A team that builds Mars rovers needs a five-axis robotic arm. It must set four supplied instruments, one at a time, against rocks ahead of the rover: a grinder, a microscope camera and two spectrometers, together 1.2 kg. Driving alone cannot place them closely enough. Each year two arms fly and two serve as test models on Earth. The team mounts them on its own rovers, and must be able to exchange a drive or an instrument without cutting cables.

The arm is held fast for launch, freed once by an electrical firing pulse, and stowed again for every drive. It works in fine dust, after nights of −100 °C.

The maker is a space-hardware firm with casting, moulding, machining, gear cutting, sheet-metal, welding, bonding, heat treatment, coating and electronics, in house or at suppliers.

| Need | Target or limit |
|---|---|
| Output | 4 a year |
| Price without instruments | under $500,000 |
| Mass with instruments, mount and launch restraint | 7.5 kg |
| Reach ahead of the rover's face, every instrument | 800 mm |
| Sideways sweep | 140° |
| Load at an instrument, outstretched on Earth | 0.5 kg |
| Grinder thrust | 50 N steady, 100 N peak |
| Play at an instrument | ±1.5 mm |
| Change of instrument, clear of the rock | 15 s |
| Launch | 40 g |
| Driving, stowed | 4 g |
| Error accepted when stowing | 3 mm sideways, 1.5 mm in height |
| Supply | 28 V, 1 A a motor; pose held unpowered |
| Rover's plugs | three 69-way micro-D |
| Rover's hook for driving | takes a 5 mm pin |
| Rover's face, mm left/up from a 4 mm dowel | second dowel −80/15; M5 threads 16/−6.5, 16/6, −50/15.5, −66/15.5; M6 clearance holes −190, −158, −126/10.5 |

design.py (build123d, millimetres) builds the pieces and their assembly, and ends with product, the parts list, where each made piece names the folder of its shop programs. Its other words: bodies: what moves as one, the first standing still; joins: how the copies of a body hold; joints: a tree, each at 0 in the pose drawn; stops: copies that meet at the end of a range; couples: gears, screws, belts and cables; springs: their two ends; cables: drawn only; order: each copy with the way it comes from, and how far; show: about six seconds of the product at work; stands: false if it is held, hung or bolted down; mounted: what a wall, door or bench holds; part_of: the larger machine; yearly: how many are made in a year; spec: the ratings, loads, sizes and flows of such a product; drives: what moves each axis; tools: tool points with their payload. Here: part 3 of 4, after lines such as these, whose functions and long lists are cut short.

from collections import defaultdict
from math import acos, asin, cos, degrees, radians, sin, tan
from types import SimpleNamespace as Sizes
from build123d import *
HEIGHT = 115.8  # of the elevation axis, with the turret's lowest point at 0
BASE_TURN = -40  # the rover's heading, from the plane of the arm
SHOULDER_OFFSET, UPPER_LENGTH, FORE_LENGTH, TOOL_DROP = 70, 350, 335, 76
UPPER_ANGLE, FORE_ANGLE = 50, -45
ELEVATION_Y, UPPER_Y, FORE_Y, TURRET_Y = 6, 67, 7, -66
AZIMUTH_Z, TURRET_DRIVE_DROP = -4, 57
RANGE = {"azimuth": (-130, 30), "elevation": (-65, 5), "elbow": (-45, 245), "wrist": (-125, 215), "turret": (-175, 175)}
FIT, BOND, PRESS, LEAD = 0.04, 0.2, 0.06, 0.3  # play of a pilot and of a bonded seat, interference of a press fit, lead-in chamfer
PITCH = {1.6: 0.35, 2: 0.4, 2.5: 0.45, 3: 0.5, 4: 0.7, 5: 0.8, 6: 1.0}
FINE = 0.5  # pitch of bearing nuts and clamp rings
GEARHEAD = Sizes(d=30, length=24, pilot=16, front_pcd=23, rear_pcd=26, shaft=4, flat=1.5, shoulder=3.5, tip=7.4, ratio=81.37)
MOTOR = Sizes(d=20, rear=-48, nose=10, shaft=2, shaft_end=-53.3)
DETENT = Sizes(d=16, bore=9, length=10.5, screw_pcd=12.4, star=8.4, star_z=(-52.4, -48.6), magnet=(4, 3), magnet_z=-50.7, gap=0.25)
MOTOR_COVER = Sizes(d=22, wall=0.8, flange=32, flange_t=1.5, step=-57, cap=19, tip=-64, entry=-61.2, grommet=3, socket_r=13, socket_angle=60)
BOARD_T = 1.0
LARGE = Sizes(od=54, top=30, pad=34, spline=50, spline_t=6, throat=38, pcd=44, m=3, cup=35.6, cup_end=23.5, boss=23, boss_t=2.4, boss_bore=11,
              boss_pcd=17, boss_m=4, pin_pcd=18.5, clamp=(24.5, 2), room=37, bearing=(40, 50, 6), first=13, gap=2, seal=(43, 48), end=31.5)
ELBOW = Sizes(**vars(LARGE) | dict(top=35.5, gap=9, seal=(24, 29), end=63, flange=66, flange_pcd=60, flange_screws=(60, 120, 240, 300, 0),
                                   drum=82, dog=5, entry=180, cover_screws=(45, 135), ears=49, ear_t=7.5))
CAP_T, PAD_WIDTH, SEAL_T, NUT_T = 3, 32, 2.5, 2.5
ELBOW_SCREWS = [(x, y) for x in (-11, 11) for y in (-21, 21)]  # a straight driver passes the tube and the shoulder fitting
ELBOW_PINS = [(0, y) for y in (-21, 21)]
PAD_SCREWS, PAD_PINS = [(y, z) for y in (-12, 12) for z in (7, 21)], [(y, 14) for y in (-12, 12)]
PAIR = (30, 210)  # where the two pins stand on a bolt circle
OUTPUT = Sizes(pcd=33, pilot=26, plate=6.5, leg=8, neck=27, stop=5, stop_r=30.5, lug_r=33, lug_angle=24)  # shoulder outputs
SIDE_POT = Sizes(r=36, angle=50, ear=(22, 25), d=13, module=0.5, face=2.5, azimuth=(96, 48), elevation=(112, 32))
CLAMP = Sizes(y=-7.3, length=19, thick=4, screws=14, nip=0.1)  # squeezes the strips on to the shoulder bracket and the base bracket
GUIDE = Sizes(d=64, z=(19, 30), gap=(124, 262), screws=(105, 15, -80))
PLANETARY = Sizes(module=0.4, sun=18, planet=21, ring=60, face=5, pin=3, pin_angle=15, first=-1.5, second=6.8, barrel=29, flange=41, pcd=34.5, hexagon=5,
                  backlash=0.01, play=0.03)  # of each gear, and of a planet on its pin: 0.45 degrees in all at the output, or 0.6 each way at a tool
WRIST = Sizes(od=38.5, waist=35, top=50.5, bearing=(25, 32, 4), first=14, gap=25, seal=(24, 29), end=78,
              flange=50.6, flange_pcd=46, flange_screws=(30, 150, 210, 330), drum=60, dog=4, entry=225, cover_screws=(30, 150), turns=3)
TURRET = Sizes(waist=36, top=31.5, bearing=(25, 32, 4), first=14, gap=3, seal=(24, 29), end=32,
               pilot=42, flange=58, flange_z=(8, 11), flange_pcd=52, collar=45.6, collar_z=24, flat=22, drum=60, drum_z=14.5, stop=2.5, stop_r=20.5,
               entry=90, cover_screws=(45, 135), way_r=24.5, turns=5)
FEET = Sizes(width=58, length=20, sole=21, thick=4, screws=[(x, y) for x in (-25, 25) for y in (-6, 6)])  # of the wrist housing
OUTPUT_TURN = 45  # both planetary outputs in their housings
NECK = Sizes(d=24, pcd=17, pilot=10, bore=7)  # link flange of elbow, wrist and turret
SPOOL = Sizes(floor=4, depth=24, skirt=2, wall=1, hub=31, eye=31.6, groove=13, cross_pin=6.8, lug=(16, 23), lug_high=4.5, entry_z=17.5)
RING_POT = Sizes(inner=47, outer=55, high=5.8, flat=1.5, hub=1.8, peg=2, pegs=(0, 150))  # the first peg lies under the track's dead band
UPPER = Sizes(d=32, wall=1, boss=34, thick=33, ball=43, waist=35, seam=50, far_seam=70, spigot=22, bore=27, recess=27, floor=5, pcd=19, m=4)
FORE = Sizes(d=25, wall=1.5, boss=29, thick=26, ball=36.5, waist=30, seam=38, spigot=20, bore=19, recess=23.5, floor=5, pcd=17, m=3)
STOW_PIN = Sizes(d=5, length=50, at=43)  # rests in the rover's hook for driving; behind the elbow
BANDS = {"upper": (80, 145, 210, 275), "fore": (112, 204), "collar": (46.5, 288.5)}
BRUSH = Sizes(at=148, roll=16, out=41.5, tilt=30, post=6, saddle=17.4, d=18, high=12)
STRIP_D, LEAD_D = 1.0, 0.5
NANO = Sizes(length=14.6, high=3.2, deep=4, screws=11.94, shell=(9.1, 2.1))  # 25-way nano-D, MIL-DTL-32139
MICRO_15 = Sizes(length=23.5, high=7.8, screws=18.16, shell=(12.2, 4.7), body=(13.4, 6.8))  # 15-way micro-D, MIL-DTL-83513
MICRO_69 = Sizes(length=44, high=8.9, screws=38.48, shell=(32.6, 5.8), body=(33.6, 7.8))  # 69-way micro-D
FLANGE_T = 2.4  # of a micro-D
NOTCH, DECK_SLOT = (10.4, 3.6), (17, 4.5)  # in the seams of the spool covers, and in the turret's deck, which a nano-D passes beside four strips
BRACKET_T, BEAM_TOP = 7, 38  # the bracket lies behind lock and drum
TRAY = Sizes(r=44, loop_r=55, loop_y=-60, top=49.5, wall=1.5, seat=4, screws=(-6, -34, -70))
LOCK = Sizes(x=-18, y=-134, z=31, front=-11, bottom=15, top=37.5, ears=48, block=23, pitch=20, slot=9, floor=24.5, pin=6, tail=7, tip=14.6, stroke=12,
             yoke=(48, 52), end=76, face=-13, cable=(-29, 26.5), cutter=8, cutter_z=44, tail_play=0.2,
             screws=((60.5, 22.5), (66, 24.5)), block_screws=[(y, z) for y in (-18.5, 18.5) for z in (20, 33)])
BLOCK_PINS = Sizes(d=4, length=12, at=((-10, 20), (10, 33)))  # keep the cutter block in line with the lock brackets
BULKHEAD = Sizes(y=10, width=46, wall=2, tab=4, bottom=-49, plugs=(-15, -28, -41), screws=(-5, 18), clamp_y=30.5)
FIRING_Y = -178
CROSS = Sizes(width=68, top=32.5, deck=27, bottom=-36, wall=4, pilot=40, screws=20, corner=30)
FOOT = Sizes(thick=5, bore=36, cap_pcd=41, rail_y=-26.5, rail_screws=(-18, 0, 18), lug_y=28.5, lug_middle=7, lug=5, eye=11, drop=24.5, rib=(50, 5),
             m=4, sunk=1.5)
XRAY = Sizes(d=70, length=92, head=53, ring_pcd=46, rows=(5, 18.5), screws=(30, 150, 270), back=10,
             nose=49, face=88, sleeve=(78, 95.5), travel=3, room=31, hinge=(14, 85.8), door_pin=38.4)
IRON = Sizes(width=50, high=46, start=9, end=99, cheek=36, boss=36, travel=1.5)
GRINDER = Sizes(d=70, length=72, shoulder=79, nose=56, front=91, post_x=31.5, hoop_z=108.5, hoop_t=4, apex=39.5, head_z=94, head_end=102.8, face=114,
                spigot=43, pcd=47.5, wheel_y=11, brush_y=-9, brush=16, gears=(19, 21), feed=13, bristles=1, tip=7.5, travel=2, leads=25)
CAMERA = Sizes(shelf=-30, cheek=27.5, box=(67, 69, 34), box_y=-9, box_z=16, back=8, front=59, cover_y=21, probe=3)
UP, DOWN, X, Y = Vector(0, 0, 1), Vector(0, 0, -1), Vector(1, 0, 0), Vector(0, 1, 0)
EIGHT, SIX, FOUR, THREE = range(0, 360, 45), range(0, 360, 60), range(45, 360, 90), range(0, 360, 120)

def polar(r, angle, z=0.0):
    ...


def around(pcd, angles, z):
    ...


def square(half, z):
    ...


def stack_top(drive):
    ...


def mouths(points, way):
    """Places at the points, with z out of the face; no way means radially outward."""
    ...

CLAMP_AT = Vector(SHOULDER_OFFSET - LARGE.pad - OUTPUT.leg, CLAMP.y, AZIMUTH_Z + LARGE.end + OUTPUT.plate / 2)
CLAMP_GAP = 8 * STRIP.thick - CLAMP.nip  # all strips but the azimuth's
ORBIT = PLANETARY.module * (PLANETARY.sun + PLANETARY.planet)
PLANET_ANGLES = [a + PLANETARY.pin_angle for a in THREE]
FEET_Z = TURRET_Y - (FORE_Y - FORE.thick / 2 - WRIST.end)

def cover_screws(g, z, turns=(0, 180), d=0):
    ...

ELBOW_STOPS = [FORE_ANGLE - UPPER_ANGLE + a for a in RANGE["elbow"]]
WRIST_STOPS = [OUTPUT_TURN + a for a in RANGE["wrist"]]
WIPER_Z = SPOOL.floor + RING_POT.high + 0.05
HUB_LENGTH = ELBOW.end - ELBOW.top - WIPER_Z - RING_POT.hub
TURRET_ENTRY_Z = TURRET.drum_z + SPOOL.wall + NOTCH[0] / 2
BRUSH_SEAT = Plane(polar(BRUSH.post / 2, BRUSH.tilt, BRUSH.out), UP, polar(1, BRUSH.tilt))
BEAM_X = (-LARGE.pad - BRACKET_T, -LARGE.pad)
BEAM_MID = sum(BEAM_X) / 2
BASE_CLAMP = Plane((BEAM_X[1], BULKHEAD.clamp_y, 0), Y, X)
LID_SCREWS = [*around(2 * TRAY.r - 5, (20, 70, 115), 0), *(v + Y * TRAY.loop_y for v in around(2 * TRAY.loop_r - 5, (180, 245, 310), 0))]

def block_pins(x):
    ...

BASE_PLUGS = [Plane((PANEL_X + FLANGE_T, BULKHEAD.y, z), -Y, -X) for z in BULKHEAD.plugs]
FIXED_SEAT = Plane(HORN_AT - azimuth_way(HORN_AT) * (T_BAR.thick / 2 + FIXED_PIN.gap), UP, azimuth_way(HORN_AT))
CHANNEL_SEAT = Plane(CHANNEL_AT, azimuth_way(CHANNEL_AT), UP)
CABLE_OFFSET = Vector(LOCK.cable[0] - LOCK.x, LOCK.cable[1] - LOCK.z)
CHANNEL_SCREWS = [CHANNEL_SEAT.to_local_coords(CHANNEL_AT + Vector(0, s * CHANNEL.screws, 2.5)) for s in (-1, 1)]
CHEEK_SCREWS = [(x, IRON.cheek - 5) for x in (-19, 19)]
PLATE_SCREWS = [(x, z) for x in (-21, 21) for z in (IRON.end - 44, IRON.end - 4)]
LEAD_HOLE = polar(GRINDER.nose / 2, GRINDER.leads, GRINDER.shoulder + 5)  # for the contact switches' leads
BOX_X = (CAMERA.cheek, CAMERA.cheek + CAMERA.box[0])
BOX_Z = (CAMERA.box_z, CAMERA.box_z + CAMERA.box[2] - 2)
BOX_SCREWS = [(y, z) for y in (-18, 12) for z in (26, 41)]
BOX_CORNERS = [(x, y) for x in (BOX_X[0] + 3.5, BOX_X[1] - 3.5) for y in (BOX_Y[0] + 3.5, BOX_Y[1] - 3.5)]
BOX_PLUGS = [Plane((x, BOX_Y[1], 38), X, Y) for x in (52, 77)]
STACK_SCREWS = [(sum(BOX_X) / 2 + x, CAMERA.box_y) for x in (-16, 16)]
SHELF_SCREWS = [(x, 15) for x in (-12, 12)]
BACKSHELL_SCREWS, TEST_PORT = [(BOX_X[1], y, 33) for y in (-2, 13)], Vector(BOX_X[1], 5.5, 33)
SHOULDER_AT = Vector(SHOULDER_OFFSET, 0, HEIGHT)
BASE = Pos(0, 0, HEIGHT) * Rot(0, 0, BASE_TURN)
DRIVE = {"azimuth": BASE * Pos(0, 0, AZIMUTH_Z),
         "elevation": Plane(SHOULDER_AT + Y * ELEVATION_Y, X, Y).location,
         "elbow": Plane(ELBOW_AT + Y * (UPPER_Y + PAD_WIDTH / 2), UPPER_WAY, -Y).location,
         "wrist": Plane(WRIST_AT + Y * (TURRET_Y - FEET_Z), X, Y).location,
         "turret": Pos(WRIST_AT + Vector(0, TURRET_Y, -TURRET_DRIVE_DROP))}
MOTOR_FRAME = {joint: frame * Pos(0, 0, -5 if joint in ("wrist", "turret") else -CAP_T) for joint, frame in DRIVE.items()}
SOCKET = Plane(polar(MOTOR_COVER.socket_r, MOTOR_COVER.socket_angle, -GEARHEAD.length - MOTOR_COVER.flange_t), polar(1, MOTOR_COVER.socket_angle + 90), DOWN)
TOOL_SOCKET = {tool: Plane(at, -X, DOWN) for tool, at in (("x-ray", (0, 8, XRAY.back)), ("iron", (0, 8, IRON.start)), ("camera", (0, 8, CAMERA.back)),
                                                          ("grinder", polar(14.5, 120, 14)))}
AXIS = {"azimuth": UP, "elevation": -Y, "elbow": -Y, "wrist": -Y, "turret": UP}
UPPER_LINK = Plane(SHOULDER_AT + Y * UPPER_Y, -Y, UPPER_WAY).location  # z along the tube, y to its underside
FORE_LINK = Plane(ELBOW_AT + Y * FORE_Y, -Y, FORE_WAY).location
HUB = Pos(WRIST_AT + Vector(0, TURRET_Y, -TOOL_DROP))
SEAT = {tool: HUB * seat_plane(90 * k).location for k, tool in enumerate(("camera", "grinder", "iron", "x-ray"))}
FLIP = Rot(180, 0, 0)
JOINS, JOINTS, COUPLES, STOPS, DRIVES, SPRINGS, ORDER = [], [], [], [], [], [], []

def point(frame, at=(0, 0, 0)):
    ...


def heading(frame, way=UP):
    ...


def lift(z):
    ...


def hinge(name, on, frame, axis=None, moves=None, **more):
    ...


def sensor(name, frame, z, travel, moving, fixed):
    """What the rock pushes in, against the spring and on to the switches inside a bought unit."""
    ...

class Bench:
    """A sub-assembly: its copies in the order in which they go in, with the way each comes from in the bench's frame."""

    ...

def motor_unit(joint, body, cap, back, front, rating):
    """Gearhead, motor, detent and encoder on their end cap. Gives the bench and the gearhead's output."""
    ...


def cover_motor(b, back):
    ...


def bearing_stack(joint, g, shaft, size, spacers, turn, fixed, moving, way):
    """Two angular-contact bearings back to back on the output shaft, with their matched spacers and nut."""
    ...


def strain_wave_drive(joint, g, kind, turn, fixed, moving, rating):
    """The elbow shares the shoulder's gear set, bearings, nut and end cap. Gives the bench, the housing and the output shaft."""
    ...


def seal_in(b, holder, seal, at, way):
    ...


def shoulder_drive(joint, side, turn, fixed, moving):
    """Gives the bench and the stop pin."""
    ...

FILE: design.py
def step_up(b, joint, side, turn, fixed, moving):
    """The wheel, bolted on with the output plate, and the pinion on the potentiometer."""
    (wheel, pinion), angle, z = getattr(SIDE_POT, joint), side * (180 - SIDE_POT.angle), LARGE.end + OUTPUT.plate
    driver = b.put(f"{joint.title()} pot wheel", lift(z) * Rot(0, 0, turn), body=moving)
    b.screws(3, 14, around(OUTPUT.pcd, [a + turn for a in SIX], z + SIDE_POT.face), UP, moving)
    mesh = angle + (180 + (angle - turn) * wheel % 360) / pinion
    at = polar(SIDE_POT.r, angle, z)
    follower = b.put(f"{joint.title()} pot pinion", Pos(at) * Rot(0, 0, mesh), body=f"{joint} pot")
    b.screws(2, 3, [at + polar(4.5 - FIT / 2, mesh, 4.5)], polar(1, mesh), f"{joint} pot", "Set screw")
    hinge(f"{joint} pot", fixed, b.frame * Pos(at), AXIS[joint])
    COUPLES.append({"follows": f"{joint} pot", "drive": joint, "ratio": -wheel / pinion, "between": [follower, driver]})


def open_spool(b, joint, g, shaft, turn, ends, groove, moving):
    """Spool base with its seal, hard stops, ring potentiometer and hub, at elbow and wrist."""
    base = seal_in(b, f"{joint.title()} spool base", "Neck seal", lift(g.top), DOWN)
    b.screws(2.5, 6, around(g.flange_pcd, g.flange_screws, g.top - 3), DOWN, travel=120)
    dog = b.dowel(g.dog, 30, polar(-8, turn, g.top + SPOOL.cross_pin), polar(1, turn), shaft, moving, hard=True)
    STOPS.extend({"joint": joint, "at": end, "between": [dog, base]} for end in RANGE[joint])
    track = b.copy("Ring pot track", lift(g.top + SPOOL.floor) * Rot(0, 0, sum(ends) / 2 + 180))
    b.step([track, b.copy(f"{joint.title()} pot wiper", lift(g.top + WIPER_Z) * Rot(0, 0, turn), moving)], UP, 60)
    JOINS.append([track, base, "glue"])
    b.put("Spool hub", lift(g.end - HUB_LENGTH) * Rot(0, 0, groove), body=moving)
    b.screws(2, 3, [polar(NECK.d / 2 + 3, groove + 180, g.end - HUB_LENGTH / 2)], None, moving, "Set screw")
    b.pins(10, around(NECK.pcd, [a + turn for a in PAIR], g.end - 5.5), UP, shaft, moving)


def close_spool(b, joint, g, entry_z, screw_z):
    """The cover's halves close round the wound strips. One seam's grommet grips them, and the other's the potentiometer's leads."""
    b.frame = DRIVE[joint]
    for turn in (0, 180):
        half = Bench(f"{joint} cover half {turn // 180 + 1}", b.frame * Rot(0, 0, g.entry + turn), b.body)
        cover = half.put(f"{joint.title()} spool cover")
        half.put("Spool grommet", Plane((g.drum / 2, NOTCH[1] / 2, entry_z), UP, X).location, -Y, 10, glue=cover)
        b.take(half, polar(1, g.entry + turn + 90), g.drum / 2 + 5)
        b.screws(2, 4, cover_screws(g, screw_z, [turn]), None)


def planetary_drive(joint, g, body, parent):
    """The housing belongs to the moving link, the shaft to the one before it. Gives the bench, the housing and the shaft."""
    p, name, mesh = PLANETARY, joint.title(), OUTPUT_TURN + PLANETARY.pin_angle
    stage, spots = 1 + p.ring / p.sun, [a + mesh for a in THREE]
    b = Bench(f"{joint} drive", DRIVE[joint], body)
    housing = b.put(f"{name} housing")
    spindle, shaft = bearing_stack(joint, g, f"{name} shaft", "Small", name, OUTPUT_TURN, body, parent, UP)
    for at in around(ORBIT, PLANET_ANGLES, p.second + 12):
        spindle.dowel(p.pin, 12, at, DOWN, shaft, hard=True)
    b.take(spindle)
    ring = b.put("Ring gear", way=DOWN)

    def planets(row, z, carrier, speed):
        for k, at in enumerate(around(ORBIT, spots, z), 1):
            own = f"{joint} {row} planet {k}"
            planet = b.put("Planet", Pos(at) * Rot(0, 0, mesh), DOWN, body=own)
            hinge(own, carrier, b.frame * Pos(at), AXIS[joint])
            COUPLES.append({"follows": own, "drive": joint, "ratio": speed * p.ring / p.planet, "between": [planet, ring], "planet": True})
        return planet

    last = planets("second", p.second, parent, 1)
    spider = Bench(f"{joint} spider", b.frame, f"{joint} carrier")
    hinge(spider.body, body, b.frame * lift(p.second), AXIS[joint])
    plate = spider.put("Carrier", Rot(0, 0, mesh))
    sun = spider.put("Second sun", lift(p.second) * Rot(0, 0, mesh), press=plate)
    for at in around(ORBIT, spots, p.first + 8):
        spider.dowel(p.pin, 8, at, DOWN, plate, hard=True)
    b.take(spider, DOWN)
    COUPLES.append({"follows": spider.body, "drive": joint, "ratio": -stage, "between": [sun, last], "planet": True})
    last = planets("first", p.first, spider.body, stage)
    unit, carrier = motor_unit(joint, body, "Planetary end cap", -5, -1.7, {"rated": 6, "peak": 12 if joint == "wrist" else 9, "speed": 25})
    sun = unit.put("First sun", lift(GEARHEAD.shoulder), body=f"{joint} input")
    COUPLES.insert(0, {"follows": f"{joint} input", "drive": joint, "ratio": -stage ** 2, "between": [sun, last], "planet": True})
    b.take(unit, DOWN)
    b.screws(2, 10, around(p.pcd, SIX, -5), DOWN)
    cover_motor(b, -5)
    return b, housing, shaft


def base_with_lock():
    # The launch lock is drawn fired, as on Mars. Set, each pin stands 12 further in, and one cable joins the two yokes through the cutter
    b = Bench("base and lock", BASE, "base")
    b.put("Base bracket")
    cheeks = Bench("lock block", BASE, "base")
    rest = cheeks.put("Cutter block")
    cheeks.put("Fixed pin", FIXED_SEAT.location, FIXED_SEAT.z_dir, 20, press=rest)
    for foot in block_pins(BEAM_X[1] + BLOCK_PINS.length / 2):
        cheeks.dowel(BLOCK_PINS.d, BLOCK_PINS.length, foot, -X, rest, hard=True)
    cheeks.put("Cable cutter", Pos(LOCK.cable[0], LOCK.y))
    cheeks.screws(3, 8, [(LOCK.cable[0], LOCK.y, LOCK.bottom)], DOWN)
    b.take(cheeks, X)
    b.screws(4, 10, [(BEAM_X[1] - 3, LOCK.y + y, z) for y, z in LOCK.block_screws], -X)
    for s, side, bracket in ((1, "inner", "Lock bracket"), (-1, "outer", "Outer lock bracket")):
        along, body = Plane((LOCK.x, LOCK.y, LOCK.z), (CABLE_OFFSET.X, 0, CABLE_OFFSET.Y), Y * s).location, f"{side} lock pin"
        latch, eye = Bench(f"{side} latch", BASE * along, body), Pos(CABLE_OFFSET.length, 0)
        pin = latch.put("Lock pin")
        yoke = latch.put("Lock yoke", way=DOWN, press=pin)
        latch.put("Cable terminal", eye * lift(LOCK.yoke[1]), DOWN)
        latch.put("Lock nut", eye * lift(LOCK.yoke[0]) * FLIP, DOWN)
        latch.put("Lock nut", eye * lift(LOCK.yoke[1]))
        spring = latch.put("Lock spring", lift(LOCK.block), DOWN, body="base")
        b.take(latch, Y * s, 40)
        guide = b.put(bracket, Plane((0, LOCK.y, 0), Y, X).location, Y * s, 30)
        b.screws(2.5, 25, [(LOCK.face, LOCK.y + s * y, z) for y, z in LOCK.screws], X)
        JOINTS.append({"name": body, "type": "slide", "on": "base", "moves": body, "at": point(latch.frame, UP * LOCK.yoke[1]),
                       "axis": heading(latch.frame, DOWN), "range": [0, LOCK.stroke]})
        STOPS.extend([{"joint": body, "at": 0, "between": [yoke, guide]}, {"joint": body, "at": LOCK.stroke, "between": [yoke, rest]}])
        SPRINGS.append({"copy": spring, "from": ["base", point(latch.frame, UP * LOCK.block)], "to": [body, point(latch.frame, UP * LOCK.yoke[0])]})
    b.put("Firing socket", Pos(BEAM_MID, FIRING_Y, BEAM_TOP))
    b.put("T-bar channel", CHANNEL_SEAT.location)
    b.screws(2, 6, [CHANNEL_SEAT.from_local_coords(at) for at in CHANNEL_SCREWS], UP)
    b.put("Bulkhead", way=DOWN)
    b.screws(3, 10, [(BEAM_MID, y, AZIMUTH_Z - BULKHEAD.tab) for y in BULKHEAD.screws], DOWN)
    for seat in BASE_PLUGS:
        b.put("Base connector", seat.location, X, 20)
        b.screws(2, 5, [seat.from_local_coords(at) for at in around(MICRO_69.screws, (0, 180), 0)], X)
    clamp_strips(b, BASE_CLAMP, X)
    return b


def clamp_strips(b, seat, way):
    b.put("Harness clamp", seat.location, way)
    b.screws(2, 8, [seat.from_local_coords(at) for at in around(CLAMP.screws, (0, 180), CLAMP.thick)], seat.z_dir)


def shoulder():
    elevation, pin = shoulder_drive("elevation", -1, -UPPER_ANGLE, "shoulder", "upper arm")
    elevation.put("Guide ring")
    elevation.screws(3, 5, around(GUIDE.d, GUIDE.screws, sum(GUIDE.z) / 2), None, kind="Set screw")
    hub = elevation.put("Elevation hub", Rot(0, 0, -UPPER_ANGLE), body="upper arm")
    elevation.pins(10, around(UPPER.pcd, [a - UPPER_ANGLE for a in PAIR], UPPER_Y - UPPER.thick / 2 - ELEVATION_Y - 5.5), UP, hub, "upper arm")
    step_up(elevation, "elevation", -1, -UPPER_ANGLE, "shoulder", "upper arm")
    STOPS.extend({"joint": "elevation", "at": end, "between": [hub, pin]} for end in RANGE["elevation"])
    elevation.frame = lift(HEIGHT)
    bracket = elevation.put("Shoulder bracket", way=-X)
    elevation.screws(4, 8, [(SHOULDER_OFFSET - LARGE.pad - 3, ELEVATION_Y + along, across) for across, along in PAD_SCREWS], -X)
    b, pin = shoulder_drive("azimuth", 1, -BASE_TURN, "base", "shoulder")
    b.take(base_with_lock(), -X)
    b.screws(4, 8, [(-LARGE.pad - 3, y, z) for y, z in PAD_SCREWS], -X)
    b.take(elevation)
    step_up(b, "azimuth", 1, -BASE_TURN, "base", "shoulder")
    STOPS.extend({"joint": "azimuth", "at": end, "between": [bracket, pin]} for end in RANGE["azimuth"])
    b.frame = BASE
    b.put("Harness tray")
    b.screws(3, 8, [(BEAM_MID, y, BEAM_TOP + TRAY.seat) for y in TRAY.screws], UP)
    return b


def upper_arm():
    turn = FORE_ANGLE - UPPER_ANGLE
    elbow, housing, shaft = strain_wave_drive("elbow", ELBOW, "Elbow", turn, "upper arm", "forearm", {"rated": 29, "peak": 45, "speed": 5})
    open_spool(elbow, "elbow", ELBOW, shaft, turn, ELBOW_STOPS, turn - 90, "forearm")
    cover_motor(elbow, -CAP_T)
    elbow.frame = UPPER_LINK * lift(UPPER_LENGTH) * FLIP
    elbow.pins(8, [(*at, ELBOW.pad - 4) for at in ELBOW_PINS], UP, housing)
    b = Bench("upper link", UPPER_LINK, "upper arm")
    foot = b.put("Shoulder fitting", Rot(0, 0, 180))
    tube = b.put("Upper tube", glue=foot)
    top = b.put("Elbow fitting", lift(UPPER_LENGTH) * FLIP, glue=tube)
    for z, fitting in ((UPPER.seam + UPPER.spigot / 2, foot), (UPPER_LENGTH - UPPER.far_seam - UPPER.spigot / 2, top)):
        b.dowel(3, UPPER.d, (0, -UPPER.d / 2, z), Y, fitting)
    b.frame = elbow.frame
    b.dowel(STOW_PIN.d, STOW_PIN.length, (UPPER.d / 2, 0, STOW_PIN.at), -X, top)
    b.take(elbow, DOWN)
    b.screws(3, 8, [(*at, ELBOW.pad + 4) for at in ELBOW_SCREWS], UP)
    return b


def forearm():
    b = Bench("fore link", FORE_LINK, "forearm")
    near = b.put("Forearm fitting")
    tube = b.put("Forearm tube", glue=near)
    far = b.put("Forearm fitting", lift(FORE_LENGTH) * Rot(0, 180, 0), glue=tube)
    for z, fitting in ((FORE.seam + FORE.spigot / 2, near), (FORE_LENGTH - FORE.seam - FORE.spigot / 2, far)):
        b.dowel(3, FORE.d, (0, 0.1 - FORE.d / 2, z), Y, fitting)
    side = Plane((0, 0, BRUSH.at), UP, polar(1, BRUSH.roll))
    b.put("Brush saddle", side.location, side.z_dir, glue=tube)
    b.frame = FORE_LINK * side.location
    b.put("Cleaning brush", BRUSH_SEAT.location, BRUSH_SEAT.z_dir, 20)
    return b


def turret():
    g = TURRET
    b, housing, shaft = planetary_drive("turret", g, "turret", "wrist")
    seal_in(b, "Turret clamp ring", "Neck seal", lift(stack_top(g) + 3), DOWN)
    pin = b.dowel(g.stop, 10, (g.stop_r, 0, g.collar_z), UP, housing, hard=True)
    b.put("Turret cross", lift(TURRET_DRIVE_DROP - TOOL_DROP), DOWN)
    b.screws(2.5, 6, around(g.flange_pcd, FOUR, g.flange_z[1]), UP)
    b.put("Turret pot wiper", lift(g.end - 4.55 - RING_POT.flat - RING_POT.hub), glue=housing)
    b.dowel(2, 6, polar(NECK.pcd / 2, PAIR[0] + OUTPUT_TURN, g.end - 4), UP, shaft, "wrist")
    top = Bench("turret top", b.frame, "wrist")
    bracket = top.put("Wrist bracket")
    top.put("Turret pot track", lift(g.end - 4.5 - RING_POT.flat) * Rot(0, 0, 180), DOWN, glue=bracket)
    b.take(top)
    b.screws(3, 8, around(NECK.pcd, [a + OUTPUT_TURN for a in SIX], TURRET_DRIVE_DROP - FEET.sole), UP, "wrist", "Countersunk screw")
    STOPS.extend({"joint": "turret", "at": end, "between": [pin, bracket]} for end in RANGE["turret"])
    return b


def wrist():
    b, housing, shaft = planetary_drive("wrist", WRIST, "wrist", "forearm")
    open_spool(b, "wrist", WRIST, shaft, OUTPUT_TURN, WRIST_STOPS, OUTPUT_TURN + 90, "forearm")
    return b


def plug_drive(b, joint, body):
    b.frame, b.body = MOTOR_FRAME[joint], body
    b.plug(SOCKET)


def dress_arm(b):
    """The harness is laid on from the base outward; nothing has to be threaded as far as the turret's deck."""
    plug_drive(b, "azimuth", "base")
    b.frame = BASE
    b.put("Tray lid", lift(TRAY.top))
    b.screws(2, 5, [at + UP * (TRAY.top + 1) for at in LID_SCREWS], UP)
    plug_drive(b, "elevation", "shoulder")
    b.frame = lift(HEIGHT)
    clamp_strips(b, Plane(CLAMP_AT, Y, X), -Y)
    plug_drive(b, "elbow", "upper arm")
    b.frame = UPPER_LINK
    for z in BANDS["upper"]:
        b.wrap("Upper band", lift(z), "Upper tube-1")
    close_spool(b, "elbow", ELBOW, ELBOW.top + SPOOL.entry_z, ELBOW.top + SPOOL.floor / 2)
    b.frame, b.body = FORE_LINK, "forearm"
    for piece, kind in (("Forearm band", "fore"), ("Forearm collar", "collar")):
        for z in BANDS[kind]:
            b.wrap(piece, lift(z), "Forearm tube-1")
    plug_drive(b, "wrist", "wrist")
    close_spool(b, "wrist", WRIST, WRIST.top + SPOOL.entry_z, WRIST.top + SPOOL.floor / 2)


def dress_turret(b):
    plug_drive(b, "turret", "turret")
    b.frame = DRIVE["turret"]
    b.put("Deck grommet", Pos(0, TURRET.way_r, TURRET.flange_z[1]), travel=9, glue="Turret housing-1")
    b.body = "wrist"
    close_spool(b, "turret", TURRET, TURRET_ENTRY_Z, TURRET.end - 2.4)
    b.body = "turret"
    for fit_tool in (fit_xray, fit_grinder, fit_iron, fit_camera):
        fit_tool(b)
    foot = Bench("turret bottom", HUB * lift(CROSS.bottom), "turret")
    foot.put("Turret foot")
    foot.put("T-bar", Pos(0, FOOT.rail_y, -FOOT.thick), DOWN)
    foot.screws(3, 10, [(x, FOOT.rail_y, 0) for x in FOOT.rail_screws], UP, travel=30)
    foot.put("Turret cap", lift(-FOOT.thick), DOWN)
    foot.screws(2, 4, around(FOOT.cap_pcd, (60, 180, 300), -FOOT.thick - 1.2), DOWN)
    b.frame = foot.frame
    b.take(foot, DOWN)
    b.screws(FOOT.m, 10, square(CROSS.corner, FOOT.sunk - FOOT.thick), DOWN, travel=50)


def plug_tool(b, tool, head):
    """The strip is drawn out through the seat to the tool's socket; its slack lies in the cross."""
    b.put("Socket", TOOL_SOCKET[tool].location, DOWN, glue=head)
    b.plug(TOOL_SOCKET[tool])


def seat_tool(b, tool, piece):
    b.frame = SEAT[tool]
    b.put(piece, travel=40)
    b.screws(3, 6, square(CROSS.screws, 3), UP)


def fit_xray(b):
    x = XRAY
    seat_tool(b, "x-ray", "X-ray mount")
    head = Bench("x-ray spectrometer", b.frame, "turret")
    case, slide = head.copy("X-ray head"), head.copy("X-ray sleeve", body="x-ray ring")
    doors = {s: head.copy(f"{side.title()} X-ray door", Rot(0, 0, 90 - 90 * s), f"{side} x-ray door") for s, side in ((1, "upper"), (-1, "lower"))}
    head.step([case, slide, *doors.values()], UP, 0)
    head.put("X-ray shell")
    head.screws(2, 5, around(x.d, x.screws, x.rows[1]), None)
    head.put("X-ray contact ring", lift(x.sleeve[1]), body="x-ray ring")
    head.screws(2, 6, around(x.ring_pcd, SIX, x.sleeve[1] + 2.5), UP, "x-ray ring", "Countersunk screw")
    plug_tool(head, "x-ray", case)
    b.take(head, travel=40)
    b.screws(2, 4, around(x.d, x.screws, x.rows[0]), None)
    sensor("x-ray ring", b.frame, x.face, x.travel, slide, case)
    for s, side in ((1, "upper"), (-1, "lower")):
        hinge(f"{side} x-ray door", "turret", b.frame * Pos(0, s * x.hinge[0], x.hinge[1]), heading(b.frame, X * s))
        COUPLES.append({"follows": f"{side} x-ray door", "drive": "x-ray ring", "ratio": 90 / x.travel, "between": [doors[s], slide], "unit": True})


def fit_iron(b):
    seat_tool(b, "iron", "Spectrometer bracket")
    head = Bench("iron spectrometer", b.frame, "turret")
    case, slide = head.unit({"Iron spectrometer head": "turret", "Iron spectrometer sleeve": "contact plate"})
    for s in (-1, 1):
        head.put("Spectrometer plate", Plane.XZ.offset(-s * (IRON.high / 2 + 1) - 1).location, Y * s)
        head.screws(2, 6, [(x, s * (IRON.high / 2 + 2), z) for x, z in PLATE_SCREWS], Y * s)
    head.put("Spectrometer contact plate", lift(IRON.end + 3), body="contact plate")
    head.screws(2, 6, around(29, THREE, IRON.end + 5.5), UP, "contact plate", "Countersunk screw")
    plug_tool(head, "iron", case)
    sensor("contact plate", b.frame, IRON.end - 3, IRON.travel, slide, case)
    b.take(head, travel=40)
    for s in (-1, 1):
        b.screws(2.5, 8, [(x, s * (IRON.high / 2 + 3.05), z) for x, z in CHEEK_SCREWS], Y * s)


def fit_grinder(b):
    g = GRINDER
    seat_tool(b, "grinder", "Grinder housing")
    nose = Bench("grinder front", b.frame, "turret")
    drive, quill, head = (nose.copy(f"Grinder {piece}", body=body) for piece, body in (("drive", "turret"), ("quill", "feed"), ("head", "revolve")))
    arbor, spindle = nose.copy("Grinder arbor", Pos(0, g.wheel_y), "grind"), nose.copy("Brush arbor", Pos(0, g.brush_y), "brush")
    nose.step([drive, quill, head, arbor, spindle], UP, 0)
    shell = nose.put("Grinder nose")
    nose.screws(2, 6, around(g.pcd, SIX, g.front), UP)
    nose.put("Motor grommet", mouths([LEAD_HOLE], None)[0], polar(1, g.leads), 4, glue=shell)
    nose.put("Grinding wheel", Pos(0, g.wheel_y, g.head_end + 0.2), body="grind")
    nose.put("Grinder brush", Pos(0, g.brush_y, g.head_end + 0.2), body="brush")
    for x in (-g.post_x, g.post_x):
        nose.put("Hoop post", Pos(x, 0, g.shoulder))
    hoop = Bench("grinder hoop", b.frame, "turret")
    hoop.put("Contact hoop", lift(g.hoop_z))
    for y, name in ((g.apex, "upper tip"), (-g.apex, "lower tip")):
        seat = Pos(0, y, g.hoop_z + g.hoop_t)
        case, plunger = hoop.unit({"Contact switch": "turret", "Switch plunger": name}, seat, DOWN)
        hoop.put("Contact tip", seat * lift(g.travel), body=name)
        sensor(name, b.frame * seat, -g.hoop_t, g.travel, plunger, case)
    nose.take(hoop)
    nose.screws(3, 8, around(2 * g.post_x, (0, 180), g.hoop_z + g.hoop_t), UP)
    plug_tool(nose, "grinder", drive)
    b.take(nose)
    b.screws(2, 5, around(g.d, FOUR, g.length - 3), None)
    JOINTS.append({"name": "feed", "type": "slide", "on": "turret", "moves": "feed", "at": point(b.frame, UP * g.front), "axis": heading(b.frame), "range": [0, g.feed]})
    hinge("revolve", "feed", b.frame * lift(g.front))
    hinge("grind", "revolve", b.frame * Pos(0, g.wheel_y, g.head_end - 3))
    hinge("brush", "revolve", b.frame * Pos(0, g.brush_y, g.head_end - 3))
    COUPLES.append({"follows": "brush", "drive": "grind", "ratio": -g.gears[0] / g.gears[1], "between": [spindle, arbor], "unit": True})
    DRIVES.extend([{"joint": "feed", "by": [drive, quill], "rated": 50, "peak": 100, "speed": 0.5, "brake": True},
                   {"joint": "revolve", "by": [quill, head], "rated": 0.5, "peak": 1, "speed": 12},
                   {"joint": "grind", "by": [head, arbor], "rated": 0.02, "peak": 0.05, "speed": 18000}])


def fit_camera(b):
    c = CAMERA
    box = Bench("camera box", SEAT["camera"], "turret")
    box.put("Electronics box")
    box.put("Camera electronics")
    box.screws(2.5, 6, [(*at, BOX_Z[0]) for at in STACK_SCREWS], DOWN)
    for seat in BOX_PLUGS:
        box.put("Connector", seat.location, Y, 20)
        box.put("Camera plug", seat.offset(FLANGE_T).location, Y, 20)
        box.screws(2, 8, [seat.from_local_coords(at) for at in around(MICRO_15.screws, (0, 180), FLANGE_T + 1.5)], Y)
    box.put("Backshell", way=X)
    box.screws(2, 5, [Vector(at) + X * 2 for at in BACKSHELL_SCREWS], X)
    box.put("Box lid", lift(BOX_Z[1]))
    box.screws(2, 6, [(*at, BOX_Z[1] + 2) for at in BOX_CORNERS], UP, kind="Countersunk screw")
    box.put("Camera bracket", way=-X)
    box.screws(2.5, 6, [(c.cheek - 3.5, y, z) for y, z in BOX_SCREWS], -X, travel=60)
    b.frame = SEAT["camera"]
    b.take(box, travel=40)
    b.screws(3, 6, square(CROSS.screws, 3), UP)
    head = Bench("microscope", b.frame, "turret")
    parts = [head.copy(piece) for piece in ("Camera head", "Camera lens", "Cover motor", "Cover gearcase")]
    shaft = head.copy("Cover shaft", body="dust cover")
    probe, pole = (head.copy(piece, Pos(0, c.shelf + 4), body) for piece, body in (("Contact probe", "turret"), ("Probe pole", "probe")))
    head.step([*parts, shaft, probe, pole], UP, 0)
    sensor("probe", b.frame * Pos(0, c.shelf + 4), 54, c.probe, pole, probe)
    cover = head.put("Dust cover", lift(c.front - 3.5), body="dust cover")
    head.put("Cover window", lift(c.front - 3.5), body="dust cover", glue=cover)
    head.screws(2, 3, [(0, c.cover_y + 4.5 - FIT / 2, c.front - 1.5)], Y, "dust cover", "Set screw")
    plug_tool(head, "camera", parts[0])
    b.take(head)
    b.screws(3, 8, [(x, c.shelf - 4, z) for x, z in SHELF_SCREWS], -Y)
    hinge("dust cover", "turret", b.frame * Pos(0, c.cover_y, c.front - 6), range=[-100, 0])
    DRIVES.append({"joint": "dust cover", "by": [parts[3], shaft], "rated": 0.05, "peak": 0.1, "speed": 120})


LINKS = ["base", "shoulder", "upper arm", "forearm", "wrist", "turret"]
for axis, parent, child in zip(RANGE, LINKS, LINKS[1:]):
    hinge(axis, parent, DRIVE[axis] * lift(20), AXIS[axis], child, range=list(RANGE[axis]))

arm = shoulder()
arm.frame, arm.body = UPPER_LINK, "upper arm"
arm.take(upper_arm(), -X)
arm.screws(UPPER.m, 12, [(UPPER.thick / 2 - UPPER.floor, v.Y, v.X) for v in around(UPPER.pcd, SIX, 0)], -X)
arm.frame, arm.body = FORE_LINK, "forearm"
arm.take(forearm(), X)
arm.screws(FORE.m, 10, [(FORE.floor - FORE.thick / 2, v.Y, v.X) for v in around(FORE.pcd, SIX, 0)], X)
arm.take(wrist(), X, 200)
arm.screws(FORE.m, 10, [(FORE.thick / 2 - FORE.floor, v.Y, FORE_LENGTH + v.X) for v in around(FORE.pcd, SIX, 0)], -X)
dress_arm(arm)
arm.take(turret(), Y)
arm.screws(3, 8, [(x, FEET.sole - FEET.thick, FEET_Z + y) for x, y in FEET.screws], -Y)
dress_turret(arm)
ORDER.extend(arm.steps)

# The harness: nine flat strips, one to each joint and each tool, lie on one another in a stack 8 wide and at most 1.6 thick.
# Every clamp, band, grommet and spool is sized for that stack, which is drawn as one cord for each strip, side by side
LANES = ["elevation", "elbow", "wrist", "turret", "iron", "x-ray", "camera", "grinder"]
BOARD_BACK = MOTOR.rear - DETENT.length - BOARD_T
CARRIES = dict(zip(RANGE, ["base", "shoulder", "upper arm", "wrist", "turret"]))


def lay(body, frame, stations, shift=0.0):
    """Points of a strip: each station is a point, or a point and the direction in which the strips lie side by side."""
    spots = [Vector(s[0]) + Vector(s[1]).normalized() * shift * STRIP_D if len(tuple(s)) == 2 else Vector(s) for s in stations]
    return [[body, point(frame, at)] for at in spots]


def coil(first, second, frame, radii, angles, z, across, shift):
    """A clock spring in a spool, from one body to the next."""
    count = round(abs(angles[1] - angles[0]) / 40)
    turns = [(polar(radii[0] + (radii[1] - radii[0]) * k / count, angles[0] + (angles[1] - angles[0]) * k / count, z), across) for k in range(count + 1)]
    return lay(first, frame, turns[:count // 2], shift) + lay(second, frame, turns[count // 2:], shift)

def through_seam(g, turn, z, outside=4, inside=2):
    """From outside a spool, through the grommet in one of its seams."""
    return [Vector(g.drum / 2 + out, NOTCH[1] / 2, z).rotate(Axis.Z, g.entry + turn) for out in (outside, 0.8, -inside)]


def up_hub(g, groove, side):
    """Along the groove of a spool's hub, from the coil to the link's fitting."""
    across, r = polar(1, groove + 90), SPOOL.groove + 0.8
    return [(polar(r + 2.7, groove + side * 15, g.top + 18.3), UP), (polar(r + 1.8, groove, g.top + 19.5), across + UP),
            *((polar(r, groove, g.top + z), across) for z in (22.6, 24.3)), (polar(r + 1.6, groove, g.end - 0.9), across)]


def into_plug(seat):
    return [seat.from_local_coords((0, NANO.high / 2 + out, 1.5 * NANO.deep)) for out in (3, 0)]


def from_plug(k):
    return lay("base", BASE, [BASE_PLUGS[k // 3].from_local_coords((11 * (k % 3 - 1), 0, z)) for z in (-3, -5.5)])


def to_shoulder(k):
    z, s, y, x = (BEAM_TOP + TRAY.wall + TRAY.top) / 2, k - 3.5, BULKHEAD.clamp_y, BEAM_X[1] + CLAMP_GAP / 2
    loop = [(-39, 22), (-37, 14), (-32.5, 7), (-30, -3), (-29, -20), (-30, -50), (-28, -80), (-14, -101), (10, -104), (33, -86), (41, -55), (40, -25),
            *((v.X, v.Y) for v in around(72, (0, 30, 60), 0)), (0, 31), (-17, 17), (-17, -3), (-6, -11.5)]
    return (from_plug(k) + lay("base", BASE, [((-22.5, y - 4, BULKHEAD.plugs[k // 3] + 2), Y), ((-26, y, -9), Y), ((x + 1.6, y, -4.9), Y),
                                              *(((x, y, up), Y) for up in (-3, 3, 15, 30)), ((x - 1.5, y, 32), Y), ((-38.5, y, 34), Y), ((-39, y - 2, z - 2), (0, 1, 1))], s)
            + lay("base", BASE, [((*at, z), UP) for at in loop], s)
            + lay("shoulder", lift(HEIGHT), [((-2, -13, z), UP), ((12, -21, z), UP), ((24, -18, z), UP), ((28.2, -9.8, z - 2.5), (0, 1, 1)),
                                             *(((CLAMP_AT.X + CLAMP_GAP / 2, CLAMP.y, down), Y) for down in (36, 33, 28, 24)),
                                             ((29.5, -6, 8), Y), ((31, -3, -12), Y)], s))


def to_elbow(k):
    s, under = k - 4, UPPER.d / 2 + 0.7
    return (to_shoulder(k) + lay("shoulder", Pos(SHOULDER_AT), [((-34, 3, -23), Y), ((-20, 18, -30), Y), ((0, 30, -34.5), Y)], s)
            + lay("upper arm", Pos(SHOULDER_AT), [((21, 31, -28), Y), ((33, 38, -10), Y), ((35, 54, 6), Y)], s)
            + lay("upper arm", UPPER_LINK, [((2, under + 1.5, 42), -X), *(((0, under, z), -X) for z in (60, 75, 100, 165, 230, 265, 281))], s))


def to_wrist(k):
    s, under, groove = k - 4.5, FORE.d / 2 + 0.6, (FORE_ANGLE - UPPER_ANGLE - 90, OUTPUT_TURN + 90)
    elbow_z, wrist_z = ELBOW.top + SPOOL.entry_z, WRIST.top + SPOOL.entry_z
    out = [((-11, 16, 0.3), (0, 0, -1)), ((-6, 16.3, 2), (1, 0, -2)), ((-1, 16, 11), X), ((0, 15.3, 26), X), *(((0, under, along), X) for along in (37, 46, 56, 75, 135))]
    back = [((-x, y, FORE_LENGTH - along), (-u, v, -w)) for (x, y, along), (u, v, w) in out[::-1]]
    way_in = [(-62, -17.5, 20), (-55, -14, 36), (-50, -6, elbow_z - 2), *through_seam(ELBOW, 0, elbow_z)]
    return (to_elbow(k) + lay("upper arm", DRIVE["elbow"], [(at, UP) for at in way_in], -s)
            + coil("upper arm", "forearm", DRIVE["elbow"], (36, 16.5), (ELBOW.entry + 15, 1220), elbow_z, UP, -s)
            + lay("forearm", DRIVE["elbow"], [(at, way - 2 * UP * way.Z) for at, way in up_hub(ELBOW, groove[0], -1)], s)
            + lay("forearm", FORE_LINK, out, -s) + lay("forearm", FORE_LINK, back, s)
            + lay("forearm", DRIVE["wrist"], up_hub(WRIST, groove[1], 1)[::-1], -s)
            + coil("forearm", "wrist", DRIVE["wrist"], (16.5, 25.5), (groove[1] + 35, WRIST.entry + 360 * WRIST.turns - 20), wrist_z, UP, -s)
            + lay("wrist", DRIVE["wrist"], [(at, UP) for at in (*through_seam(WRIST, 0, wrist_z, 3)[::-1], polar(36, 215, wrist_z), (-36, 0, wrist_z - 2))], -s))


def to_turret(k):
    """Through the turret's spool, whose coil keeps slack at both stops, and down the slot in the deck."""
    s, z, r = k - 5, TURRET_ENTRY_Z, TURRET.way_r
    way_in = [((-37, 40, 32), (0, -1, 1)), ((-28, 39, z + 1), -UP), ((-12, 36, z), -UP), *((at, -UP) for at in through_seam(TURRET, 0, z, 3))]
    return (to_wrist(k) + lay("wrist", DRIVE["turret"], way_in, s)
            + coil("wrist", "turret", DRIVE["turret"], (27.3, 19.3), (TURRET.entry + 22, TURRET.entry + 360 * TURRET.turns - 45), z - 1, -UP, s)
            + lay("turret", DRIVE["turret"], [(polar(20.5, 72, z - 1.5), -UP), ((1, 21.3, 15.5), (1, 0, -1)), *(((0, r, down), X) for down in (12.2, 8, 3.5)), ((0, r + 1, -3), X)], s))


def to_tool(tool, *end):
    """Round the motor inside the cross, and out through the tool's seat."""
    angles = {"iron": (90,), "grinder": (80, 45, 12), "x-ray": (100, 135, 168), "camera": (100, 135, 180, 225, 258)}[tool]
    z = -8 - 1.2 * (tool == "camera")
    return to_turret(LANES.index(tool)) + lay("turret", DRIVE["turret"], around(50, angles, z)) + lay("turret", SEAT[tool], end)


def to_motor(joint, *way):
    return lay(CARRIES[joint], MOTOR_FRAME[joint], [*way, polar(20, 68, -27.5), *into_plug(SOCKET)])


def from_socket(joint, x, z, *way):
    """A lead that leaves a drive's socket, x from its middle and z from its foot."""
    return lay(CARRIES[joint], MOTOR_FRAME[joint], [*(SOCKET.from_local_coords((x, NANO.high / 2 + out, z)) for out in (0, 2.2 + z / 2)), *way])


def strip(points, d=STRIP_D, finish="#8a4a22 plastic"):
    return {"d": d, "finish": finish, "through": points}


# The short lead from the camera's socket to the two plugs of its electronics
TO_CAMERA = [TOOL_SOCKET["camera"].from_local_coords((0, NANO.high / 2, NANO.deep / 2)), (0, 14, 5.8), (0, 22, 5.5), (3, 30, 6), (20, 31, 12), (45, 31, 22)]
CABLES = [
    strip(from_plug(8) + lay("base", BASE, [(-21, 6, -42), (-17, 18, -41)]) + to_motor("azimuth", (-4, 21, -30))),
    strip(to_shoulder(0) + to_motor("elevation", (-30, 21, -10), (-8, 21, -16))),
    strip(to_elbow(1) + to_motor("elbow", (-58, -16, 12), (-48, -13, -3), (-31, -1, -10), (-21, 14, -14), (-6, 21, -20))),
    strip(to_wrist(2) + to_motor("wrist", (-33, 8, 52), (-27, 9, 38), (-24, 9, 20), (-23, 11, 0), (-12, 17, -12), (-2, 19, -21))),
    strip(to_turret(3) + to_motor("turret", (1, 24, -9))),
    *(strip(to_tool(tool, (0, 13.5, -3), *into_plug(TOOL_SOCKET[tool]))) for tool in ("iron", "x-ray", "camera")),
    strip(to_tool("grinder", (0, 13.5, -3), (-4, 15, 3), *into_plug(TOOL_SOCKET["grinder"]))),
    strip(lay("turret", SEAT["camera"], [*TO_CAMERA, *(BOX_PLUGS[0].from_local_coords((0, y, 6.5)) for y in (8, 3.4))])),
    strip(lay("turret", SEAT["camera"], [TO_CAMERA[-1], (68, 31, 25), *(BOX_PLUGS[1].from_local_coords((0, y, 6.5)) for y in (8, 3.4))])),
    strip(lay("turret", SEAT["camera"], [(18, -3, 23), (19.5, -3, 28), (25, -3, 30), (BOX_X[0] + 7.5, -3, 31.5)])),
    *(strip(lay("turret", SEAT["camera"], [seat.from_local_coords((0, 0, z)) for z in (-3, -7.5)])) for seat in BOX_PLUGS),
    strip(lay("turret", SEAT["camera"], [TEST_PORT - X * 3, TEST_PORT + Vector(-7.5, 0, -1.5)])),
]
for s, side in ((1, "inner"), (-1, "outer")):
    # The cutter's firing pair, and the two halves of the cut cable
    CABLES.append(strip(lay("base", BASE, [(BEAM_MID + 4.4, FIRING_Y, LOCK.cutter_z + s), (LOCK.cable[0] - 1, FIRING_Y + 3, LOCK.cutter_z + s),
                                           (LOCK.cable[0], LOCK.y - 32, LOCK.cutter_z + s)])))
    CABLES.append(strip(lay(f"{side} lock pin", BASE, [(LOCK.cable[0], LOCK.y + s * y, LOCK.cable[1]) for y in (LOCK.yoke[1] - 16, LOCK.stroke)]), 1.5, "steel"))
    for k in (-0.3, 0.3):
        # The pair of each of the grinder's contact switches runs behind the hoop and down a post into its drive
        way = [(k, s * GRINDER.apex, GRINDER.hoop_z - 9), (3, s * GRINDER.apex, 97 + k), (7, s * 39, 102), (15, s * (36 + k), 107.5), (27, s * (23.5 + k), 107.7),
               (32 + k, s * 9, 107.5), (35.2 + k, s * 2, 102), (35.2, 2 + k + s * 0.6, 94), *(polar(r, GRINDER.leads + s * 0.7, LEAD_HOLE.Z + k) for r in (33, 29, 25.8))]
        CABLES.append(strip(lay("turret", SEAT["grinder"], way), LEAD_D))
for axis, frame in MOTOR_FRAME.items():
    # From each socket, three leads to each row of the board; the motor's two leads; the pairs to heater and thermistor
    entry = MOTOR_COVER.entry
    for s in (-1, 1):
        inside = [(s * 0.45, y, entry + 0.1) for y in (12, 9.5, 7.5)] + [(s * 0.45, 3.5 * s + 2, entry + 0.3), (0, 3.5 * s, BOARD_BACK)]
        CABLES.append(strip(from_socket(axis, 5.5 - s * 0.7, 3.4, (s * 0.45, 18, -32), (s * 0.45, 16.8, -36.5), (s * 0.45, 13, -42), (s * 0.45, 13.5, -57), *inside), 0.9))
        CABLES.append(strip(from_socket(axis, -1 + 2 * s, 0.5, polar(17.4, 56 + 10 * s, -23), polar(15.2, 56 + 14 * s, -20)), LEAD_D))
        if axis in ("azimuth", "turret"):
            CABLES.append(strip(from_socket(axis, 5 + 1.2 * s, 0.5, polar(18, 90, -22.5 - s), polar(17.6, 120, -20 - s), polar(17.6, 146 + 5 * s, -18.5 - s),
                                            polar(16.4, 150 + 5 * s, -15.5)), LEAD_D))
    CABLES += [strip(lay(CARRIES[axis], frame, [at + DOWN * DETENT.length, at]), 0.8) for at in around(DETENT.screw_pcd, (90, 270), MOTOR.rear)]
for k in (-1, 0, 1):
    # The three leads of each potentiometer
    for axis, side in (("azimuth", 1), ("elevation", -1)):
        pot = polar(SIDE_POT.r, side * (180 - SIDE_POT.angle) + 7 * k, SIDE_POT.ear[0] - 12 + CAP_T)
        way = [polar(20.5 - 0.6 * k, 85, -18), polar(24 + k, 115, -12)] + [polar(26 - k, 170, -13), polar(28 - k, 205, -12)] * (side < 0)
        CABLES.append(strip(from_socket(axis, 1.3 * k, 3.4, *way, pot * 0.95 + DOWN * 16, pot), LEAD_D))
    for axis, g, way in (("elbow", ELBOW, [(27, 14, -8), (30, 6, 10), (36, 3, 26), (45, 2, 33), (46, 1.8, 46)]),
                         ("wrist", WRIST, [(21, 12, -8), (23, 9, 5), (22, 10, 30), (25, 14, 42), (27, 22, 50), (25, 25, 62)])):
        z, seam = g.top + SPOOL.entry_z - 2 + 0.6 * k, g.entry + 180
        spool = [*(Vector(at) + X * 0.6 * k for at in way), *through_seam(g, 180, z, 3), polar(28.3, seam + 14, z - 3),
                 polar(28.2, seam + 24 + 5 * k, g.top + 9), polar(27.7, seam + 30 + 8 * k, g.top + 7)]
        CABLES.append(strip(from_socket(axis, -5.5 + 1.3 * k, 3.4) + lay(CARRIES[axis], DRIVE[axis], spool), LEAD_D))
    z = TURRET_ENTRY_Z + 2 + 0.6 * k
    spool = [(10 + 0.6 * k, -46, 37), (6 + 0.6 * k, -37, 27), *through_seam(TURRET, 180, z, 3),
             polar(28.3, 284, z + 1), polar(28.3, 292 + 5 * k, 26), polar(27.7, 298 + 8 * k, 26.8)]
    CABLES.append(strip(from_socket("wrist", 1.3 * k, 3.4) + lay("wrist", DRIVE["turret"], spool), LEAD_D))

TI, AL, AL7, GEAR_STEEL = "titanium grade 2", "aluminium 6061-T6", "aluminium 7075-T6", "alloy steel 42CrMo4"
CASE_STEEL = "case-hardening steel 16MnCr5"  # suns and planets: their flanks see 1,700 MPa at the wrist's peak
MOTOR_UNIT = "ironless brushed DC motor 20 mm, 28 V, 32 ohm, 8 mN m, 7000 rpm"
GEARHEAD_UNIT = "three-stage planetary gearbox 30 mm, 81.37:1"
WAVE_14 = "strain wave gear, high-torque cup set size 14, 100:1, 36 N m repeated, 70 momentary"
GRINDER_UNIT = "grinder gearbox unit 28 V 11 W with three motors and two output arbors"
XRAY_UNIT = "alpha-particle X-ray sensor head with sprung contact sleeve, two switches and rack-driven dust doors"
IRON_UNIT = "Moessbauer sensor head with sprung contact sleeve and doubled switch"
SWITCH_UNIT = "sealed plunger switch M6, doubled contacts, sprung 10 N, trips at 0.5 of 2 mm travel"
RING_POT_UNIT = "hollow-shaft potentiometer 24 x 55, 5 kohm, endless, 355 degree track"
CAMERA_UNIT = "microscope camera with lens, dust-cover gear motor and contact switch"


def thread(male, d, start, end, pitch=None):
    return {"male": male, "d": d, "pitch": pitch or PITCH.get(d, FINE), "from": [0, 0, start], "to": [0, 0, end]}


def tapped(points, way, m, depth):
    return [{"male": False, "d": m, "pitch": PITCH[m], "from": point(at), "to": point(at, DOWN * depth)} for at in mouths(points, way)]


def made(material, anodised=None, threads=None):
    return {"material": material, **({"finish": f"{anodised} anodised"} if anodised else {}), **({"threads": threads} if threads else {})}


def bought(name, grams, finish, threads=None, **more):
    return {"bought": name, "grams": grams, "finish": finish, **({"threads": threads} if threads else {}), **more}


PIECES = {
    "Base bracket": made(TI, "#b9bcc4"),
    "Harness tray": made(AL, "#9a94cc"),
    "Tray lid": made(AL, "#9a94cc"),
    "Bulkhead": made(AL7, "#c9c9c9"),
    "Lock bracket": made(AL7, "#e3c583"),
    "Outer lock bracket": made(AL7, "#e3c583"),
    "Lock yoke": made(AL7, "#e3c583"),
    "Lock pin": dict(made(GEAR_STEEL), finish="#8f9296 paint"),
    "Lock spring": {"material": "stainless steel 304", "finish": "#7c8a22 paint"},
    "Cutter block": made(AL7, "#f1dfc2"),
    "Fixed pin": dict(made(GEAR_STEEL), finish="#e0b880 paint"),
    "T-bar channel": made(TI, "#aebdd0"),
    "Azimuth housing": made(TI, "#b8c3d8", [thread(False, LARGE.bearing[1] + 1, LARGE.top, stack_top(LARGE))]),
    "Elevation housing": made(TI, "#7d7850", [thread(False, LARGE.bearing[1] + 1, LARGE.top, stack_top(LARGE))]),
    "Shoulder shaft": made(TI, None, [thread(True, LARGE.bearing[0], LARGE.first - NUT_T + LEAD, LARGE.first + 0.5)]),
    "Shoulder inner spacer": made(TI),
    "Shoulder outer spacer": made(TI),
    "Shoulder bearing nut": made("stainless steel 303", None, [thread(False, LARGE.bearing[0], 0, NUT_T)]),
    "Shoulder clamp ring": made("stainless steel 303", None, [thread(True, LARGE.bearing[1] + 1, stack_top(LARGE) + LEAD, LARGE.top)]),
    "Shoulder end cap": made(TI, "#e2d98e"),
    "Cup clamp": made("stainless steel 303"),
    "Shoulder bracket": made(AL7, "#a8a172"),
    "Harness clamp": made(AL, "#a8a172"),
    "Elevation hub": made(TI),
    "Guide ring": made(AL, "#e4ebf3"),
    "Azimuth pot wheel": made("stainless steel 303"),
    "Elevation pot wheel": made("stainless steel 303"),
    "Azimuth pot pinion": made("phosphor bronze"),
    "Elevation pot pinion": made("phosphor bronze"),
    "Shoulder fitting": made(TI, "#d2d2d2"),
    "Upper tube": made(TI, "#8a878c"),
    "Elbow fitting": made(TI, "#d2d2d2"),
    "Elbow housing": made(TI),
    "Elbow shaft": made(TI, "#a79fd0", [thread(True, ELBOW.bearing[0], ELBOW.first - NUT_T + LEAD, ELBOW.first + 0.5)]),
    "Elbow inner spacer": made(TI),
    "Elbow outer spacer": made(TI),
    "Elbow spool base": made(AL7, "#10b8b2"),
    "Elbow spool cover": made(AL, "#10b8b2"),
    "Spool hub": made(AL, "#c9c9c9"),
    "Forearm fitting": made(TI, "#d2d2d2"),
    "Forearm tube": made(TI, "#8a878c"),
    "Brush saddle": made(AL, "#8a878c"),
    "Wrist housing": made(TI, "#56665a"),
    "Wrist shaft": made(TI, None, [thread(True, WRIST.bearing[0], stack_top(WRIST) + NUT_T, stack_top(WRIST))]),
    "Wrist inner spacer": made(TI),
    "Wrist outer spacer": made(TI),
    "Wrist spool base": made(AL7, "#f0d078"),
    "Wrist spool cover": made(AL, "#f0d078"),
    "Wrist bracket": made(TI, "#c6bfc4"),
    "Small bearing nut": made("stainless steel 303", None, [thread(False, WRIST.bearing[0], 0, NUT_T)]),
    "Ring gear": made(GEAR_STEEL),
    "Planet": made(CASE_STEEL),
    "First sun": made(CASE_STEEL),
    "Second sun": made(CASE_STEEL),
    "Carrier": made(GEAR_STEEL),
    "Planetary end cap": made(TI, "#e8cf96"),
    "Turret housing": made(TI, None, [thread(False, TURRET.bearing[1] + 1, TURRET.top, stack_top(TURRET))]),
    "Turret shaft": made(TI, None, [thread(True, TURRET.bearing[0], stack_top(TURRET) + NUT_T, stack_top(TURRET))]),
    "Turret inner spacer": made(TI),
    "Turret outer spacer": made(TI),
    "Turret clamp ring": made("stainless steel 303", None, [thread(True, TURRET.bearing[1] + 1, stack_top(TURRET), TURRET.top)]),
    "Turret spool cover": made(AL, "#10b8b2"),
    "Turret cross": made(AL7, "#4fb5b0"),
    "Turret foot": made(AL7, "#bfd9b8"),
    "Turret cap": made(AL, "#bfd9b8"),
    "T-bar": made(AL7, "#bfd9b8"),
    "Motor cover": made(AL, "#4c7fbb"),
    "Detent ring": made(AL, "#c9c9c9"),
    "Detent star": made("stainless steel 430"),
    "Magnet cup": made(AL),
    "Encoder board": made("FR4"),
    "X-ray mount": made(AL, "#c4c4c4"),
    "X-ray shell": made(AL, "#c4c4c4"),
    "X-ray contact ring": made(AL, "#c4c4c4"),
    "Spectrometer bracket": made(AL, "#d8d8d8"),
    "Spectrometer plate": made(AL, "#eeeeea"),
    "Spectrometer contact plate": made(AL, "#c4c4c4"),
    "Grinder housing": made(AL, "#a2a2a2"),
    "Grinder nose": made(AL, "#a2a2a2"),
    "Hoop post": made(TI, None, [thread(True, 3, -4.5, -1), thread(False, 3, GRINDER.hoop_z - GRINDER.shoulder, GRINDER.hoop_z - GRINDER.shoulder - 5)]),
    "Contact hoop": made(TI, "#4a4a4a", tapped([(0, y, GRINDER.hoop_t) for y in (-GRINDER.apex, GRINDER.apex)], UP, 6, GRINDER.hoop_t)),
    "Contact tip": made("stainless steel 303", None, [thread(False, 3, 0, 3.8)]),
    "Camera bracket": made(AL, "#4fb5b0"),
    "Electronics box": made(AL, "#9c9c9c"),
    "Box lid": made(AL, "#9c9c9c"),
    "Dust cover": made(AL, "#f0f2e4"),
    "Gearhead case": bought(GEARHEAD_UNIT, 58, "steel", [thread(False, MOTOR.nose, -GEARHEAD.length, -20), *tapped(around(GEARHEAD.front_pcd, FOUR, 0), UP, 2.5, 6),
                            *tapped(around(GEARHEAD.rear_pcd, THREE, -GEARHEAD.length), DOWN, 2, 5)]),
    "Gearhead carrier": bought(GEARHEAD_UNIT, 28, "steel", [thread(False, 2, GEARHEAD.tip, GEARHEAD.tip - 5.5)]),
    "Gearhead sun": bought(GEARHEAD_UNIT, 0.5, "steel"),
    "Motor stator": bought(MOTOR_UNIT, 40, "steel", [thread(True, MOTOR.nose, 3.5 - GEARHEAD.length, -GEARHEAD.length),
                           *tapped(around(DETENT.screw_pcd, (0, 180), MOTOR.rear), DOWN, 1.6, 4.7)]),
    "Motor rotor": bought(MOTOR_UNIT, 8, "copper"),
    "Detent magnet": bought("samarium-cobalt magnet 4 x 3", 0.3, "steel"),
    "Encoder magnet": bought("diametral samarium-cobalt magnet 6 x 2.5", 0.6, "steel"),
    "Heater": bought("polyimide foil heater 28 V 4 W, switched by the rover's thermostat and fuse", 2, "#c98f55 plastic"),
    "Thermistor": bought("surface thermistor 10 kohm", 0.1, "black plastic"),
    "Shoulder circular spline": bought(WAVE_14, 42, "steel"),
    "Shoulder flexspline": bought(WAVE_14, 16, "steel"),
    "Shoulder wave generator": bought(WAVE_14, 32, "steel"),
    "Shoulder inner ring": bought("angular-contact ball bearing 40 x 50 x 6", 12, "steel"),
    "Shoulder outer ring": bought("angular-contact ball bearing 40 x 50 x 6", 11, "steel"),
    "Small inner ring": bought("angular-contact ball bearing 25 x 32 x 4", 4, "steel"),
    "Small outer ring": bought("angular-contact ball bearing 25 x 32 x 4", 3, "steel"),
    "Shoulder seal": bought("spring-loaded PTFE lip seal 43 x 48 x 2.5", 1.5, "white plastic", flexible=True),
    "Neck seal": bought("spring-loaded PTFE lip seal 24 x 29 x 2.5", 1, "white plastic", flexible=True),
    "Potentiometer case": bought("conductive-plastic potentiometer 13 mm, 5 kohm, endless, 340 degree track", 6, "dark grey plastic",
                                 [thread(True, 6, SIDE_POT.ear[0] + 6.8, SIDE_POT.ear[0], 0.75)]),
    "Potentiometer shaft": bought("conductive-plastic potentiometer 13 mm, 5 kohm, endless, 340 degree track", 2, "steel"),
    "Ring pot track": bought(RING_POT_UNIT, 5, "black plastic"),
    "Elbow pot wiper": bought(RING_POT_UNIT, 3, "#b9a16a plastic"),
    "Wrist pot wiper": bought(RING_POT_UNIT, 3, "#b9a16a plastic"),
    "Turret pot track": bought("hollow-shaft potentiometer 46 x 55, 5 kohm, endless, 355 degree track", 2, "black plastic"),
    "Turret pot wiper": bought("hollow-shaft potentiometer 46 x 55, 5 kohm, endless, 355 degree track", 1.5, "#b9a16a plastic"),
    "Base connector": bought("micro-D connector, 69-way, 1.27 mm pitch, 3 A", 11, "#e89a38 plastic"),
    "Connector": bought("micro-D socket, 15-way, 1.27 mm pitch, 3 A", 2, "#e89a38 plastic"),
    "Camera plug": bought("micro-D plug, 15-way, 1.27 mm pitch, 3 A", 2, "#e89a38 plastic"),
    "Socket": bought("nano-D socket, 25-way, 1 A", 0.5, "#c9c9c9 plastic", tapped(around(NANO.screws, (0, 180), NANO.deep), UP, 1.6, 3.2)),
    "Plug": bought("nano-D plug, 25-way, 1 A", 0.5, "#c9c9c9 plastic"),
    "Firing socket": bought("keyed two-pin firing socket, 10 A, shorted until the rover's plug is in", 3, "#e0b880 plastic", [thread(True, 3, -4.5, -1)]),
    "Cable cutter": bought("pyrotechnic cable cutter", 20, "blackened steel", tapped([(0, 0, LOCK.bottom + 3)], DOWN, 3, 5.8)),
    "Cable terminal": bought("swaged M3 stud terminal for 1.5 mm wire rope", 1, "stainless steel", [thread(True, 3, -8, 4)]),
    "Upper band": bought("stainless band clamp 32 x 5 with cable saddle", 2, "stainless steel"),
    "Forearm band": bought("stainless band clamp 25 x 5 with cable saddle", 1.5, "stainless steel"),
    "Forearm collar": bought("stainless band clamp 25 x 16 with cable saddle", 4.5, "#6b655e paint"),
